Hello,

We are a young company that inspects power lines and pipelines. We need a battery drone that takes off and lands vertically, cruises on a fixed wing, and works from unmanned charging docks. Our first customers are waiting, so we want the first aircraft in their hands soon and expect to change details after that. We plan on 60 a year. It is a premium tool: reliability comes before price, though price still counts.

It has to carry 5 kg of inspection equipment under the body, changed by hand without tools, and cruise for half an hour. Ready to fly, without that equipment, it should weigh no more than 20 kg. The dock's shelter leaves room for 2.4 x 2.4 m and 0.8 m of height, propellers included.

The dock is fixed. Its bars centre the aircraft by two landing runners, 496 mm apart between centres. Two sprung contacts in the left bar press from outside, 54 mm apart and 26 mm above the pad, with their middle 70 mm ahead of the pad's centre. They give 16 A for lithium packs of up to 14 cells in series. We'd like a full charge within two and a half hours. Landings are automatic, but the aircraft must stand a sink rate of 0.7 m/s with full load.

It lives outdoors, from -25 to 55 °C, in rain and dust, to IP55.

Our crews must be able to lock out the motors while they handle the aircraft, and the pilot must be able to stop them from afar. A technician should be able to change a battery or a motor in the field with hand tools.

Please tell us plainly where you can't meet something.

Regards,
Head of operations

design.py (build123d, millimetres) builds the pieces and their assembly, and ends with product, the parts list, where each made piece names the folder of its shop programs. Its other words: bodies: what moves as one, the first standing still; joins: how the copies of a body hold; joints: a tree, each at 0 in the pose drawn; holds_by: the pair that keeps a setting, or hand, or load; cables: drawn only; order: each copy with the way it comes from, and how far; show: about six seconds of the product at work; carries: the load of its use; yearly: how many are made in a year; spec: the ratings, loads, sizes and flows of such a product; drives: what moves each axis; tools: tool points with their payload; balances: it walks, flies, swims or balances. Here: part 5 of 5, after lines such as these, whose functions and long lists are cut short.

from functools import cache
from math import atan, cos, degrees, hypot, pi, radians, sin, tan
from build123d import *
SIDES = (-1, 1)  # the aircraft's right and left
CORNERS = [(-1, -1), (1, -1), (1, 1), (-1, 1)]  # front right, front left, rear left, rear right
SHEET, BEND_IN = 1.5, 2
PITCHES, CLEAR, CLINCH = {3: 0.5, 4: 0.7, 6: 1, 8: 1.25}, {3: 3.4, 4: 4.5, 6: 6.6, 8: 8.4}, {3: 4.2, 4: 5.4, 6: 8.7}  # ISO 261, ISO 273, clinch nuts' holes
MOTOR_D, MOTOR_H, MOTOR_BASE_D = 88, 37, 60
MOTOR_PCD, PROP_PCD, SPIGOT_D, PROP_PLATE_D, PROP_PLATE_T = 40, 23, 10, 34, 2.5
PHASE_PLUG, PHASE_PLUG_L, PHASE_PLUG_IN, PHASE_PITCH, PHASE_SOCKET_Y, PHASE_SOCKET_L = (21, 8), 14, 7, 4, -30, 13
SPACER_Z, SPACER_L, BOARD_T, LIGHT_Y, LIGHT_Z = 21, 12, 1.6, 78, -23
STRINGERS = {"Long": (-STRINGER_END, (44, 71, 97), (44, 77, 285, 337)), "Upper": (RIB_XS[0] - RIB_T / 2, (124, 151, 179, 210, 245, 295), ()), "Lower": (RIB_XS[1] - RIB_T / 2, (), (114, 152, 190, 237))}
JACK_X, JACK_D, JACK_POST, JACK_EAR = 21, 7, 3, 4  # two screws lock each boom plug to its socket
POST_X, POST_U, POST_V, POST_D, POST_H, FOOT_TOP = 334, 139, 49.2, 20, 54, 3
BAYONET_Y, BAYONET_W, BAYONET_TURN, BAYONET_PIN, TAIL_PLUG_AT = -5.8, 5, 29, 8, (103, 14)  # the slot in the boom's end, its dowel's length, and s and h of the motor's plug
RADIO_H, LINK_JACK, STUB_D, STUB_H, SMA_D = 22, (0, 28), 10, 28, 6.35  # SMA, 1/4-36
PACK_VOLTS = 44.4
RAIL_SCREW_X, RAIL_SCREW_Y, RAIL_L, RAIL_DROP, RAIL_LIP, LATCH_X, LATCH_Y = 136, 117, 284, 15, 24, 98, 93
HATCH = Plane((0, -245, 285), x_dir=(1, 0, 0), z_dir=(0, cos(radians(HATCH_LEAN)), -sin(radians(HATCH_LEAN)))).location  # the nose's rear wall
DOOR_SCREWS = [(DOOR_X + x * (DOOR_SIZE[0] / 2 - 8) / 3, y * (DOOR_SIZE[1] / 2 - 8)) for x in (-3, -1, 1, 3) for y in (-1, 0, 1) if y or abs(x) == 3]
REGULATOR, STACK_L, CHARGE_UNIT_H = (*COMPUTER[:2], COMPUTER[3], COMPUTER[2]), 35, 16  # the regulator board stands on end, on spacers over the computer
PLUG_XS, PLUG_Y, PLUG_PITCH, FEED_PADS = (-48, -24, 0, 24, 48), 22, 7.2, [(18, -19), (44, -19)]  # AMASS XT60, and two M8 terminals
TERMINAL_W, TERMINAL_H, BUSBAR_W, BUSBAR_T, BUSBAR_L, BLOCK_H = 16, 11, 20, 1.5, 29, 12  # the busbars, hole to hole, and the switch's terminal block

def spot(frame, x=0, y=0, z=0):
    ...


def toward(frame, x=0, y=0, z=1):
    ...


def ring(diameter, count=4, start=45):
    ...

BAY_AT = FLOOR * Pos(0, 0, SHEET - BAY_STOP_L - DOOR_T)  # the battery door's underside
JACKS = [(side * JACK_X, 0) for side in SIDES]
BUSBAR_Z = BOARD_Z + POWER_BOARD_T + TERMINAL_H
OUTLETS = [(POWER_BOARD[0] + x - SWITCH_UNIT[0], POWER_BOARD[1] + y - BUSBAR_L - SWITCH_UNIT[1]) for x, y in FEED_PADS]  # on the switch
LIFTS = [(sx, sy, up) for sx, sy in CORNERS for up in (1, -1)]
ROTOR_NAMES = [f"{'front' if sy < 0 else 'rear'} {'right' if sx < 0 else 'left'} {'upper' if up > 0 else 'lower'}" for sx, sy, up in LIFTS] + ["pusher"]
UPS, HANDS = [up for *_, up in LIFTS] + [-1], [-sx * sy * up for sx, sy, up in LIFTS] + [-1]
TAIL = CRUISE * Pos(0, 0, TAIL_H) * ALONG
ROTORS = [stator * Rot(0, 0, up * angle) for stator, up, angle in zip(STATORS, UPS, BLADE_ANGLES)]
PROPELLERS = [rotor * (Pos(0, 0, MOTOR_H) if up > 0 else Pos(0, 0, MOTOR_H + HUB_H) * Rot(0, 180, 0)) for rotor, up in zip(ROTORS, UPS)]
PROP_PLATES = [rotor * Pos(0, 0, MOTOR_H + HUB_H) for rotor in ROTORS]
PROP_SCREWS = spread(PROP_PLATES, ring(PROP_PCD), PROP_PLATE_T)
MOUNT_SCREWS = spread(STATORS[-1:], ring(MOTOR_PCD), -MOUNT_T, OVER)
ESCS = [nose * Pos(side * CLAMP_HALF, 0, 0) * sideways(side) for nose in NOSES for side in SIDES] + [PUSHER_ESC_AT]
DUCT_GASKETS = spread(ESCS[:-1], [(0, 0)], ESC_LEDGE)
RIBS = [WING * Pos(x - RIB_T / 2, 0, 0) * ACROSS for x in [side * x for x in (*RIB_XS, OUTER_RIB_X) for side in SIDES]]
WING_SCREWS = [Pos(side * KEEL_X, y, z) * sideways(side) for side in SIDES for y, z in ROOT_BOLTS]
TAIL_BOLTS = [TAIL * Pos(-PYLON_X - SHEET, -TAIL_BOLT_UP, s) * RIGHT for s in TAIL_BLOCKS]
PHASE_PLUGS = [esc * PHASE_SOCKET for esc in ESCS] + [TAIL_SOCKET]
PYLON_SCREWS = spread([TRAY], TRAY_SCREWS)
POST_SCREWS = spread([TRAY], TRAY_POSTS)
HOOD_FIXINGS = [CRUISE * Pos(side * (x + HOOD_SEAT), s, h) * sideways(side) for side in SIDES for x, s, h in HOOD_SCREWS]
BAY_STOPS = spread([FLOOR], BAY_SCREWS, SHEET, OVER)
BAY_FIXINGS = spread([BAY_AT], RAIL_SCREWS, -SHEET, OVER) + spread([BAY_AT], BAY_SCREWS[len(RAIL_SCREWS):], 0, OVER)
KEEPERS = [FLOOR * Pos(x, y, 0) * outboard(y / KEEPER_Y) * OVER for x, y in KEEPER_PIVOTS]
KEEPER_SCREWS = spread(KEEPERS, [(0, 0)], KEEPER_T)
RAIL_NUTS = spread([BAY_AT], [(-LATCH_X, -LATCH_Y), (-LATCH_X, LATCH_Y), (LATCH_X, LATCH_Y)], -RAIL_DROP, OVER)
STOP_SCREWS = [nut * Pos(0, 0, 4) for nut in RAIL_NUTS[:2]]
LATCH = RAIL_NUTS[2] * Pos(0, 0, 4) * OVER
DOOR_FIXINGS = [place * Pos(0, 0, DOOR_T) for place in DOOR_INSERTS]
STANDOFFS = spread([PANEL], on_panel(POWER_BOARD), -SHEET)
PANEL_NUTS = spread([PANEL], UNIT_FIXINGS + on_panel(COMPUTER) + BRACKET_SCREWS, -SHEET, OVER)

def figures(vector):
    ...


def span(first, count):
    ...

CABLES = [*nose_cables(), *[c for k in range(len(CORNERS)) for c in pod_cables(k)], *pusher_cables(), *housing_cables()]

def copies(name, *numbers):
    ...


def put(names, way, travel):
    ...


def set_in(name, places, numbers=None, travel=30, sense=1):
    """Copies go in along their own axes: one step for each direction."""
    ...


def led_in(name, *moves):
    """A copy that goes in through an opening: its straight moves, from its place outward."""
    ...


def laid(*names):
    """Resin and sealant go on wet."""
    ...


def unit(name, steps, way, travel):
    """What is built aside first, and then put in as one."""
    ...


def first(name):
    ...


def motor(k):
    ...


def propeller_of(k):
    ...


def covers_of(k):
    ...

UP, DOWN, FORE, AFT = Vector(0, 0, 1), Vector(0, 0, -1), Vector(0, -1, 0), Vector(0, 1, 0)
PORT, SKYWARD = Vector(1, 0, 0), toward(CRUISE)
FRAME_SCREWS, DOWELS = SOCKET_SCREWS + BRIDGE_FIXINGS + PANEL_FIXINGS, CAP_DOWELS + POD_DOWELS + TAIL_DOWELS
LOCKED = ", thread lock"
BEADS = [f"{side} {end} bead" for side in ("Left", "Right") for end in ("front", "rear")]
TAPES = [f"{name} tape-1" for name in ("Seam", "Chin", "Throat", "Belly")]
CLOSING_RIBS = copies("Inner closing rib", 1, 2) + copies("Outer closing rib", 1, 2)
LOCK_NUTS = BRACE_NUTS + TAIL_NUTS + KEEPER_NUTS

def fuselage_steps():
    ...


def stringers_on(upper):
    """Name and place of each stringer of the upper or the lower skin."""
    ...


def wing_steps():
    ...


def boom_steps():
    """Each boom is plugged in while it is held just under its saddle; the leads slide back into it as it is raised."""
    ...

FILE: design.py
def housing_steps():
    aft, last = toward(TAIL), len(LIFTS)
    tail = [first("Tail boom-1"), put("Tail grommet-1", -SKYWARD, 20), *unit("pusher", [first("Pusher mount-1"), put(motor(last), aft, 30), *set_in("Mount screw" + LOCKED, MOUNT_SCREWS, travel=50)], aft, 50),
            *set_in("Dowel", DOWELS, [len(DOWELS)], 40), laid("Tail seal-1")]
    blocks = [*unit("front block", [first("Tail block-1"), put("Bayonet pin-1", PORT, 20)], SKYWARD, 90), put("Tail block-2", SKYWARD, 90)]
    bayonet = {**put("@tail", aft, 340), "turn": {"at": figures(TAIL.position), "axis": figures(aft), "angle": BAYONET_TURN}}
    nose = [first("Housing nose-1"), put("Compass-1", SKYWARD, 20), put("Antenna cap-1", SKYWARD, 30), put(copies("Pitot tube", 1, 2), -aft, 60)]
    tray = [first("Avionics tray-1"), put([*copies("Damper", 1, 2, 3, 4), "RTK receiver-1", "Data link-1", *copies("Airspeed sensor", 1, 2)], SKYWARD, 20), put(["Flight controller-1", "Link antenna-2"], SKYWARD, 30)]
    housing_screws = POST_SCREWS + HOOD_FIXINGS
    return [put("Pylon seal-1", SKYWARD, 60), *blocks, *set_in("Tail bolt", TAIL_BOLTS, travel=60), *set_in("Lock nut", LOCK_NUTS, (5, 6)),
            *unit("housing nose", nose, SKYWARD, 110), put("Housing base-1", SKYWARD, 170), {"group": "tail", "steps": tail}, bayonet,
            led_in(f"Phase plug-{len(PHASE_PLUGS)}", aft * -(PHASE_PLUG_IN + 14), SKYWARD * 140), *unit("tray", tray, SKYWARD, 100),
            *set_in("Pylon screw" + LOCKED, PYLON_SCREWS, travel=90), *set_in("Housing screw", housing_screws, span(1, 3), 90), put("Cover seal-1", SKYWARD, 130),
            put("Housing cover-1", SKYWARD, 130), *set_in("Housing screw", housing_screws, span(4, len(HOOD_FIXINGS)))]


def closing_steps():
    front = [first("Cargo rail-1"), *set_in("Rail nut", RAIL_NUTS, [1]), *set_in("Stop screw" + LOCKED, STOP_SCREWS, [1])]
    rear = [first("Cargo rail-2"), *set_in("Rail nut", RAIL_NUTS, (2, 3)), *set_in("Stop screw" + LOCKED, STOP_SCREWS, [2]), put(["Latch body-1", "Latch pin-1"], DOWN, 30)]
    door = [first("Battery door-1"), put("Battery gasket-1", UP, 30), *unit("front rail", front, DOWN, 30), *unit("rear rail", rear, DOWN, 30)]
    steps = [put("Battery pack-1", DOWN, 110), put("Battery pack-2", DOWN, 110), *set_in("Pack keeper", KEEPERS), *set_in("Keeper screw", KEEPER_SCREWS),
             *[led_in(f"Battery plug-{n}", FORE * 12, DOWN * 50) for n in (1, 2)], *unit("battery door", door, DOWN, 40), *set_in("Bay screw" + LOCKED, BAY_FIXINGS),
             put("Nose door-1", toward(HATCH), 30), *set_in("Door screw" + LOCKED, DOOR_FIXINGS)]
    return [*steps, *[put(propeller_of(k), toward(rotor), 30) for k, rotor in enumerate(ROTORS)], *set_in("Propeller plate", PROP_PLATES), *set_in("Propeller screw" + LOCKED, PROP_SCREWS)]


def joined(kind, pairs):
    """Each copy, or each of a list of copies, to each of its partners."""
    listed = lambda names: [names] if isinstance(names, str) else names
    return [[a, b, kind] for these, those in pairs for a in listed(these) for b in listed(those)]


SHELLS, SKINS, SPARS = ["Left shell-1", "Right shell-1"], ["Lower skin-1", "Upper skin-1"], ["Main spar-1", "Rear spar-1"]
PYLON_PLATES, MOUNTS = ["Right pylon plate-1", "Left pylon plate-1"], ["Root mount-1", "Saddle joiner-1", "Root mount-2", "Saddle joiner-2"]
WING_RIBS, SLEEVES = copies("Rib", *span(1, len(RIBS))), ["Main sleeve-1", "Rear sleeve-1"]
JOINS = [
    # Epoxy; the shells' seam is solvent cement
    *joined("glue", [(WING_RIBS + CLOSING_RIBS + copies("Tip plate", 1, 2) + copies("Notch filler", 1, 2), SKINS), SKINS, (WING_RIBS[:-2] + CLOSING_RIBS + PYLON_PLATES, SPARS), (MOUNTS, "Rear spar-1"),
                     *[([name for name, _ in stringers_on(upper)], SKINS[upper]) for upper in (False, True)], *zip(SLEEVES, SPARS), (SLEEVES, PYLON_PLATES),
                     *[(f"Antenna foot-{n}", ["Upper skin-1", f"Antenna jack-{n}"]) for n in (1, 2)], (["Controller plate-1", *copies("Socket plate", 1, 2)], "Lower skin-1"),
                     *[(f"Wing socket-{k + 1}", f"Socket plate-{SIDES.index(sx) + 1}") for k, (sx, _) in enumerate(CORNERS)],
                     SHELLS, ([*TAPES, "Seat rim-1", "Deck end-1", "Bay rim-1", "Door frame-1"], SHELLS), (["Deck end-1", "Bay rim-1", "Left stay-1", "Right stay-1"], "Chassis-1"),
                     *[([f"{side} stay-1", f"{side} panel foot-1"], f"{side} shell-1") for side in ("Left", "Right")], (["Left panel foot-1", "Right panel foot-1"], "Equipment panel-1"),
                     (["Battery cradle-1", *copies("Keel doubler", 1, 2)], "Chassis-1"), (copies("Cargo rail", 1, 2), "Battery door-1"),
                     (["Charging shoe-1", "Wire guide-1"], "Left skid-1"), (copies("Charging contact", 1, 2), "Charging shoe-1"),
                     ("Pusher mount-1", "Tail boom-1"), (["Housing nose-1", "Housing base-1"], "Upper skin-1"), ("Housing nose-1", "Housing base-1")]),
    # Retaining compound
    *joined("glue", [*[(f"Dowel-{n}", f"Tube cap-{n}") for n in span(1, 8)], *[(f"Dowel-{9 + k}", f"Pod clamp-{2 * k + 1}") for k in range(4)], ("Dowel-13", "Pusher mount-1"),
                     ("Bayonet pin-1", "Tail block-1")]),
    # Sealant, which is cut to change a piece
    *joined("glue", [*[(f"{name}-1", [f"{name.split()[0]} {piece}-1" for piece in ("shell", "skid")]) for name in BEADS], ("Window bead-1", ["Window-1", *SHELLS]), (["Antenna cap-1", *copies("Pitot tube", 1, 2)], "Housing nose-1"),
                     (copies("Access filler", 1, 2), "Right shell-1"), (copies("Access filler", 3, 4), "Left shell-1"), *[(f"Navigation light-{k + 1}", covers_of(k)[0]) for k in range(4)],
                     ("Tail seal-1", "Tail grommet-1"), ("Oval seal-1", "Oval grommet-1"), (f"Speed controller-{len(ESCS)}", "Controller plate-1"),
                     *[(copies("Loom seal", 2 * n - 1, 2 * n), f"Inner closing rib-{n}") for n in (1, 2)]]),
    # Self-adhesive foam and mounting tape, which peel off
    *joined("glue", [("Wing seal-1", "Lower skin-1"), ("Door gasket-1", "Door frame-1"), (["Battery pad-1", "Cable comb-1"], "Bridge-1"), ("Battery gasket-1", "Battery door-1"), ("Tail socket-1", "Left pylon plate-1"),
                     (["Cover seal-1", "Compass-1"], "Housing nose-1"), ("Cover seal-1", "Housing base-1"), ("Pylon seal-1", "Upper skin-1"), (copies("Damper", 1, 2, 3, 4), ["Avionics tray-1", "Flight controller-1"]),
                     (["RTK receiver-1", "Data link-1", *copies("Airspeed sensor", 1, 2)], "Avionics tray-1"), ("Battery liner-1", "Battery cradle-1"),
                     *[(f"Duct gasket-{n}", f"Speed controller-{n}") for n in span(1, len(DUCT_GASKETS))]]),
    # Self-clinching nuts and standoffs
    *joined("press", [(copies("Bay standoff", *span(1, len(BAY_STOPS))), "Chassis-1"), (copies("Frame nut", 1, 2, 3, 4), "Bridge-1"), (copies("Standoff", *span(1, len(STANDOFFS))) + copies("Panel nut", *span(1, len(PANEL_NUTS))), "Equipment panel-1"),
                      (copies("Pylon nut", 1, 2), PYLON_PLATES[0]), (copies("Pylon nut", 3, 4), PYLON_PLATES[1]), (copies("Controller nut", 1, 2, 3, 4), "Controller plate-1"),
                      ("Rail nut-1", "Cargo rail-1"), (copies("Rail nut", 2, 3), "Cargo rail-2")]),
    *joined("press", [(copies("Door insert", *span(1, len(DOOR_SCREWS))), "Door frame-1")]),  # knurled, and melted in
    # Connectors: their sprung contacts grip, and a hand pulls them; the boom plugs are screwed as well
    *joined("press", [*[(f"Battery plug-{n}", f"Battery pack-{n}") for n in (1, 2)], *[(f"Boom plug-{n}", f"Wing socket-{n}") for n in span(1, 4)],
                      *[(f"Phase plug-{n}", f"Speed controller-{n}") for n in span(1, len(ESCS))], (f"Phase plug-{len(PHASE_PLUGS)}", "Tail socket-1")]),
    *joined("press", [(copies("Power terminal", 1, 2), "Power board-1")]),
    *joined("press", [(copies("Access plug", 1, 2), "Right shell-1"), (copies("Access plug", 3, 4), "Left shell-1")]),
    *joined("clamp", [(copies("Pod clamp", 2 * k + 1, 2 * k + 2), f"Boom-{SIDES.index(sx) + 1}") for k, (sx, _) in enumerate(CORNERS)]),
    *joined("clamp", [(copies("Brace clip", 1, 2), "Right skid-1"), (copies("Brace clip", 3, 4), "Left skid-1"), (copies("Tail block", 1, 2), "Tail boom-1")]),
    *joined("solder", [(copies("Power plug", *span(1, len(PLUG_XS))), "Power board-1"), *[([f"Pod plug-{n}", f"Light plug-{n}", *copies("Controller plug", 2 * n - 1, 2 * n)], f"Pod board-{n}") for n in span(1, 4)]]),
]

WHITE, WING_GREY, TUBE_GREY = "white paint", "#55575a paint", "#38393b paint"
BAR, PLATE, STRONG = "aluminium 6061-T6", "aluminium 5052-H32", "aluminium 7075-T6"
LIFT_MOTOR, PUSHER_MOTOR = "brushless outrunner motor 8112, 100 rpm/V, 44 V 1300 W", "brushless outrunner motor 8112, 190 rpm/V, 44 V 1500 W"
DISTRIBUTOR = "solid-state power distributor 60 V 300 A, anti-spark, with brass M8 terminals, current sensor, fuse, two battery data ports, CAN, charge inlet, two fused auxiliary outlets and inputs for two buttons"
MADE = {
    (PLATE, "aluminium"): ["Chassis", "Keel doubler", "Bridge", "Equipment panel", "Left pylon plate", "Right pylon plate", "Avionics tray", "Socket plate", "Sensor bracket"],
    (PLATE, WING_GREY): ["Lower skin", "Upper skin"],
    (PLATE, "black anodised aluminium"): ["Cargo rail", "Controller plate"],
    ("plywood", "plywood"): ["Rib", "Inner closing rib", "Outer closing rib"],
    ("spruce", "spruce"): [f"{kind} stringer" for kind in STRINGERS],
    ("plywood", WING_GREY): ["Tip plate"],
    (PLATE, WHITE): ["Battery door", "Nose door"],
    (BAR, "aluminium"): ["Rear spar", "Root mount", "Saddle joiner", "Tube cap", "Pod clamp", "Tail block", "Leg socket", "Front socket", "Pack keeper"],
    (STRONG, "aluminium"): ["Main spar", "Motor plate"],
    (STRONG, TUBE_GREY): ["Boom", "Tail boom"],
    ("alloy steel 42CrMo4", TUBE_GREY): ["Right skid", "Left skid"],
    (BAR, TUBE_GREY): ["Lower brace", "Upper brace", "Pusher mount"],
    (BAR, "black anodised aluminium"): ["Propeller plate"],
    ("ASA", WHITE): ["Left shell", "Right shell"],
    ("PA12", WHITE): ["Outer pod cover", "Inner pod cover", "Mirrored outer pod cover", "Mirrored inner pod cover", "Right saddle fairing", "Left saddle fairing", "Housing nose", "Housing base", "Antenna foot", "Deck end", "Door frame"],
    ("PA12", "#8b8d90 paint"): ["Housing cover"],
    ("PA12", WING_GREY): ["Notch filler"],
    ("PA12", "black paint"): ["Antenna cap", "Charging shoe"],
    ("PA12", "white plastic"): ["Left stay", "Right stay", "Left panel foot", "Right panel foot", "Bay rim", "Seat rim", "Battery cradle", "Wire guide", "Main sleeve", "Rear sleeve"],
    ("acrylic", "clear"): ["Window"],
    ("foam", "black foam"): ["Wing seal", "Door gasket", "Battery gasket", "Duct gasket", "Pylon seal", "Battery pad", "Cable comb", "Damper"],  # closed-cell EPDM
    ("brass C260", "gold"): ["Charging contact"],
    ("copper", "tin"): ["Busbar"],
    ("FR4", "green plastic"): ["Power board", "Regulator board", "Pod board"],
}


def bought(name, material, finish, grams, **more):
    return {"bought": name, "material": material, "finish": finish, "grams": grams, **more}


def threads(size, points, start, end, male=False, pitch=None):
    return [{"male": male, "d": size, "pitch": pitch or PITCHES[size], "from": [x, y, start], "to": [x, y, end]} for x, y in points]


SMA, MIDDLE = 25.4 / 36, [(0, 0)]
PIECES = {
    **{name: {"folder": name.lower().replace(" ", "_"), "material": material, "finish": finish} for (material, finish), names in MADE.items() for name in names},
    **{f"{kind} {part}": piece for kind, name in (("Lift", LIFT_MOTOR), ("Pusher", PUSHER_MOTOR)) for part, piece in {
        "stator": bought(name, "aluminium", "#2b2c2e paint", 198, threads=threads(4, ring(MOTOR_PCD), 0, 8.5)),
        "winding": bought(name, "copper", "copper", 96),
        "bearing": bought(name, "steel", "steel", 10),
        "rotor": bought(name, "aluminium", "#2b2c2e paint", 106, threads=threads(3, ring(PROP_PCD), MOTOR_H, MOTOR_H - 6))}.items()},
    "Clockwise propeller": bought("carbon propeller 31 x 10 inch, clockwise", "carbon fibre", "#3a3b3e plastic", 95),
    "Anticlockwise propeller": bought("carbon propeller 31 x 10 inch, anticlockwise", "carbon fibre", "#3a3b3e plastic", 95),
    "Pusher propeller": bought("carbon propeller 20 x 13 inch, clockwise", "carbon fibre", "#1c1c1e plastic", 45),
    "Speed controller": bought("sensorless speed controller, 14 cells 80 A, opto-isolated PWM input, current limit, motor socket, potted", "aluminium", "black anodised aluminium", 75),
    "Battery pack": bought("cased lithium polymer battery 12S 44.4 V 16 Ah, self-heating, with balancing and protection board, thermistor and data port", "plastic", "dark grey plastic", 3660),
    "Battery plug": bought("anti-spark battery plug AS150U, 70 A, 150 A for seconds, with 4 signal pins", "plastic", "black plastic", 18),
    "Power plug": bought("XT60 socket and plug, 30 A, 60 A for seconds", "plastic", "yellow plastic", 7),
    "Wing socket": bought("sealed socket, two contacts of 60 A and 4 signal pins, screw-locked, IP67", "plastic", "black plastic", 13, threads=threads(3, JACKS, -JACK_POST, SHEET)),
    "Boom plug": bought("sealed plug, two crimp contacts of 60 A and 4 signal pins, screw-locked, IP67", "plastic", "black plastic", 11),
    "Pod plug": bought("latching board socket and plug, two contacts of 60 A and 4 signal pins", "plastic", "black plastic", 9),
    "Controller plug": bought("latching angled board socket and plug, two contacts of 30 A and 2 signal pins", "plastic", "black plastic", 3.5),
    "Light plug": bought("JST PH socket and plug, 2 pins", "plastic", "white plastic", 0.2),
    "Phase plug": bought("keyed motor plug, three contacts of 60 A", "plastic", "yellow plastic", 5),
    "Tail socket": bought("keyed motor socket, three contacts of 60 A", "plastic", "yellow plastic", 4),
    "Power terminal": bought("press-fit terminal M8, 36 pins, 350 A", "brass", "tin", 21, threads=threads(8, MIDDLE, TERMINAL_H, 1)),
    "Power switch": bought(DISTRIBUTOR, "aluminium", "black anodised aluminium", 150),
    "Switch terminals": bought(DISTRIBUTOR, "plastic", "black plastic", 25, threads=threads(8, OUTLETS, BUSBAR_Z, BUSBAR_Z - TERMINAL_H + 1)),
    "Charge diode": bought("ideal diode module 60 V 30 A, with 20 A fuse", "aluminium", "black anodised aluminium", 35),
    "Computer": bought("mission computer with cellular modem, 12 V 15 W", "aluminium", "black anodised aluminium", 190),
    "Landing camera": bought("USB camera 5 V 1 W", "plastic", "black plastic", 22, threads=threads(3, [(-11, 0), (11, 0)], 0, 8)),
    "Rangefinder": bought("laser rangefinder 5 V 0.5 W", "plastic", "black plastic", 14, threads=threads(3, [(-11, 0), (11, 0)], 0, 8)),
    "Flight controller": bought("flight controller with three inertial units and barometer, on its carrier with two power inlets and 14 PWM outputs, 5 V 3 W", "plastic", "orange plastic", 75),
    "RTK receiver": bought("dual-antenna RTK receiver, CAN, 5 V 1 W", "aluminium", "black anodised aluminium", 50),
    "Data link": bought("data and command link 200 Mbit/s, 2.4 GHz, two SMA jacks, 12 V 6 W", "aluminium", "black anodised aluminium", 65, threads=threads(SMA_D, [LINK_JACK], RADIO_H - 3, RADIO_H + 4, True, SMA)),
    **{f"{name} antenna": bought(f"stub antenna {band}, SMA", "plastic", "black plastic", 5, threads=threads(SMA_D, MIDDLE, 0, 7.5, pitch=SMA)) for name, band in (("Link", "2.4 GHz"), ("Cellular", "LTE"))},
    "Jack nut": bought("SMA jack's nut", "brass", "gold", 0.3, threads=threads(SMA_D, MIDDLE, 0, FOOT_TOP - SHEET, pitch=SMA)),
    "Compass": bought("satellite and compass module, CAN, 5 V 0.5 W", "plastic", "black plastic", 35),
    "Airspeed sensor": bought("airspeed sensor with barometer on its static port, CAN, 5 V 0.1 W", "plastic", "black plastic", 6),
    "Pitot tube": bought("pitot-static tube 6 x 60", "aluminium", WHITE, 4),
    "Antenna": bought("helical RTK antenna, SMA", "plastic", "white plastic", 18, threads=threads(SMA_D, MIDDLE, 0, 7.5, pitch=SMA)),
    "Antenna jack": bought("SMA bulkhead jack", "brass", "gold", 3, threads=threads(SMA_D, MIDDLE, 0, 10, True, SMA)),
    "Boom grommet": bought("rubber grommet, hole 12, wall 1, bore 10", "rubber EPDM", "black rubber", 0.3),
    "Panel grommet": bought("rubber grommet, hole 12, wall 1.5, bore 10", "rubber EPDM", "black rubber", 0.3),
    "Tail grommet": bought("silicone rubber grommet, hole 12, wall 1, bore 10, 200 C", "silicone rubber", "black rubber", 0.3),
    **{name: bought("neutral-cure silicone sealant, 200 C", "silicone rubber", "black rubber", grams) for name, grams in (("Tail seal", 0.2), ("Oval seal", 1), ("Loom seal", 0.3))},
    "Skid grommet": bought("rubber grommet, hole 8, wall 0.6, bore 6", "rubber EPDM", "black rubber", 0.2),
    "Oval grommet": bought("oval rubber grommet, hole 26 x 14, wall 2, bore 24 x 12", "rubber EPDM", "black rubber", 0.7),
    "Access plug": bought("blind rubber grommet, hole 12, wall 1", "rubber EPDM", "white rubber", 0.3),
    "Brace clip": bought("tube clip for 14, band 12 x 0.8, hole 4.5", "stainless steel", TUBE_GREY, 6),
    "Cover seal": bought("self-adhesive EPDM foam tape 2 x 5", "foam", "black foam", 1.2),
    "Battery liner": bought("self-adhesive EPDM foam tape 3 x 15", "foam", "black foam", 6),
    **{f"{name} tape": bought("glass tape 25 wide, in epoxy resin", "glass fibre", "white plastic", grams) for name, grams in (("Seam", 24), ("Chin", 2), ("Throat", 3), ("Belly", 3))},
    **{name: bought("polyurethane sealant, paintable", "polyurethane rubber", "white rubber", 2 if "front" in name else 1 if "Window" in name else 0.2) for name in (*BEADS, "Window bead")},
    "Access filler": bought("polyurethane sealant, paintable", "polyurethane rubber", WHITE, 0.3),
    # The plunger's own spring holds its pin out
    "Latch body": bought("index plunger M6, spring-loaded, pin 3 x 6", "stainless steel", "stainless steel", 5, threads=threads(6, MIDDLE, 0, 5.4, True)),
    "Latch pin": bought("index plunger M6, spring-loaded, pin 3 x 6", "stainless steel", "black plastic", 4),
    **{f"{name} button": bought("latching push button 12 mm, IP67, 60 V 1 A", "stainless steel", f"{colour} plastic", 9, threads=threads(12, MIDDLE, 0, -14, True, 0.75)) for name, colour in (("Safety", "red"), ("Master", "black"))},
    "Payload socket": bought("circular socket 12 mm with cap, IP67, 10 pins, 60 V 2 A", "stainless steel", "black plastic", 10, threads=threads(12, MIDDLE, 0, -14, True, 0.75)),
    "Button nut": bought("panel nut M12 x 0.75", "stainless steel", "stainless steel", 1, threads=threads(12, MIDDLE, 0, 2.5, pitch=0.75)),
    **{name: bought(f"hexagon spacer M3 x {length}, male and female", "aluminium", "aluminium", grams, threads=threads(3, MIDDLE, 0, -6, True) + threads(3, MIDDLE, length, length - 8))
       for name, length, grams in (("Spacer", SPACER_L, 0.8), ("Stack spacer", STACK_L, 2.4))},
    **{name: {"bought": standard, **({"finish": "stainless steel"} if standard.startswith(("ISO", "TAPPING")) else {})} for name, standard in {
        "Navigation light": "LED 5", "Propeller screw" + LOCKED: "ISO10642 M3x16", "Motor screw" + LOCKED: "ISO7380 M4x10", "Mount screw" + LOCKED: "ISO7380 M4x12", "Seat screw" + LOCKED: "ISO10642 M4x10",
        "Pinch screw" + LOCKED: "ISO4762 M4x20", "Cap screw" + LOCKED: "ISO4762 M4x20", "Pod screw" + LOCKED: "ISO7380 M3x8", "Pylon screw" + LOCKED: "ISO7380 M3x6", "Panel screw" + LOCKED: "ISO7380 M3x8",
        "Controller screw" + LOCKED: "ISO7380 M3x6", "Plug screw" + LOCKED: "ISO7380 M3x8", "Busbar screw" + LOCKED: "ISO7380 M8x10", "Keeper screw": "ISO10642 M4x16", "Bayonet pin": "ISO2338 4x8",
        "Frame screw" + LOCKED: "ISO7380 M4x10", "Leg screw" + LOCKED: "ISO4762 M4x40", "Wing screw" + LOCKED: "ISO7380 M6x12", "Stop screw" + LOCKED: "ISO7380 M6x10", "Bay screw" + LOCKED: "ISO7380 M4x8",
        "Door screw" + LOCKED: "ISO7380 M3x6", "Cover screw": "TAPPING 2.9x9.5", "Housing screw": "TAPPING 2.9x9.5", "Brace bolt": "ISO4762 M4x10", "Tail bolt": "ISO4762 M4x45", "Lock nut": "ISO10511 M4", "Dowel": "ISO2338 4x12",
        "Pylon nut": "CLINCH M3", "Panel nut": "CLINCH M3", "Frame nut": "CLINCH M4", "Controller nut": "CLINCH M3", "Rail nut": "CLINCH M6", "Standoff": "STANDOFF M3x8", "Bay standoff": "STANDOFF M4x5", "Door insert": "INSERT M3x4"}.items()},
}


def spin(lift, pusher=0):
    """Every rotor turned by so many degrees in its own sense."""
    return {name: hand * (pusher if name == "pusher" else lift) for name, hand in zip(ROTOR_NAMES, HANDS)}


product = {
    "name": "VTOL fixed-wing inspection drone",
    "yearly": 60,
    "balances": True,
    "pieces": PIECES,
    "bodies": {"airframe": ["Chassis-1"], "latch": ["Latch pin-1"],
               **{f"{name} rotor": [motor(k)[-1], propeller_of(k), f"Propeller plate-{k + 1}", *copies("Propeller screw" + LOCKED, *span(4 * k + 1, 4))] for k, name in enumerate(ROTOR_NAMES)}},
    "joins": JOINS,
    "joints": [*[{"name": name, "type": "hinge", "on": "airframe", "moves": f"{name} rotor", "at": figures(place.position), "axis": figures(toward(place))} for name, place in zip(ROTOR_NAMES, PROPELLERS)],
               {"name": "latch", "type": "slide", "on": "airframe", "moves": "latch", "at": figures(LATCH.position), "axis": [0, 0, -1], "range": [0, 6], "holds_by": ["Latch pin-1", "Latch body-1"]}],
    # With full load a hover asks 2.0 N m of each lift motor, and the cruise 1.9 of the pusher's
    "drives": [{"joint": name, "by": [motor(k)[0], motor(k)[-1]], "rated": 2.2, "peak": 3 if name == "pusher" else 3.5, "speed": 6 * (6500 if name == "pusher" else 3500)} for k, name in enumerate(ROTOR_NAMES)],
    "tools": [{"on": "Cargo rail-1", "at": figures(spot(BAY_AT, z=-RAIL_DROP)), "payload_kg": 5}],  # the cargo hangs midway between both rails
    "cables": CABLES,
    "order": [*fuselage_steps(), *unit("wing", wing_steps(), UP, 120), *set_in("Wing screw" + LOCKED, WING_SCREWS, travel=50),
              put(copies("Access plug", 1, 2), -PORT, 20), put(copies("Access plug", 3, 4), PORT, 20), *boom_steps(), *housing_steps(), *closing_steps()],
    "show": [{"move": {"latch": 6}, "seconds": 0.4}, {"move": {"latch": 0}, "seconds": 0.4}, {"light": True, "seconds": 0.4}, {"move": spin(720), "seconds": 1.6},
             {"move": spin(2160, 1080), "seconds": 1.6, "steady": True}, {"move": spin(3240, 3240), "seconds": 1.6, "steady": True}],
    "carries": [{"on": copies("Cargo rail", 1, 2), "newtons": 49}],
    # Doors, legs, wing seat, housing cover and cooling ducts are sealed; in pods and saddles, whose seams only shed rain, all is potted or varnished, and the pods drain
    "spec": {"grams": 20000, "volts": PACK_VOLTS, "watts": 2200, "ip": 55, "run_hours": 0.5, "use": "outdoor", "celsius": [-25, 55]},
}
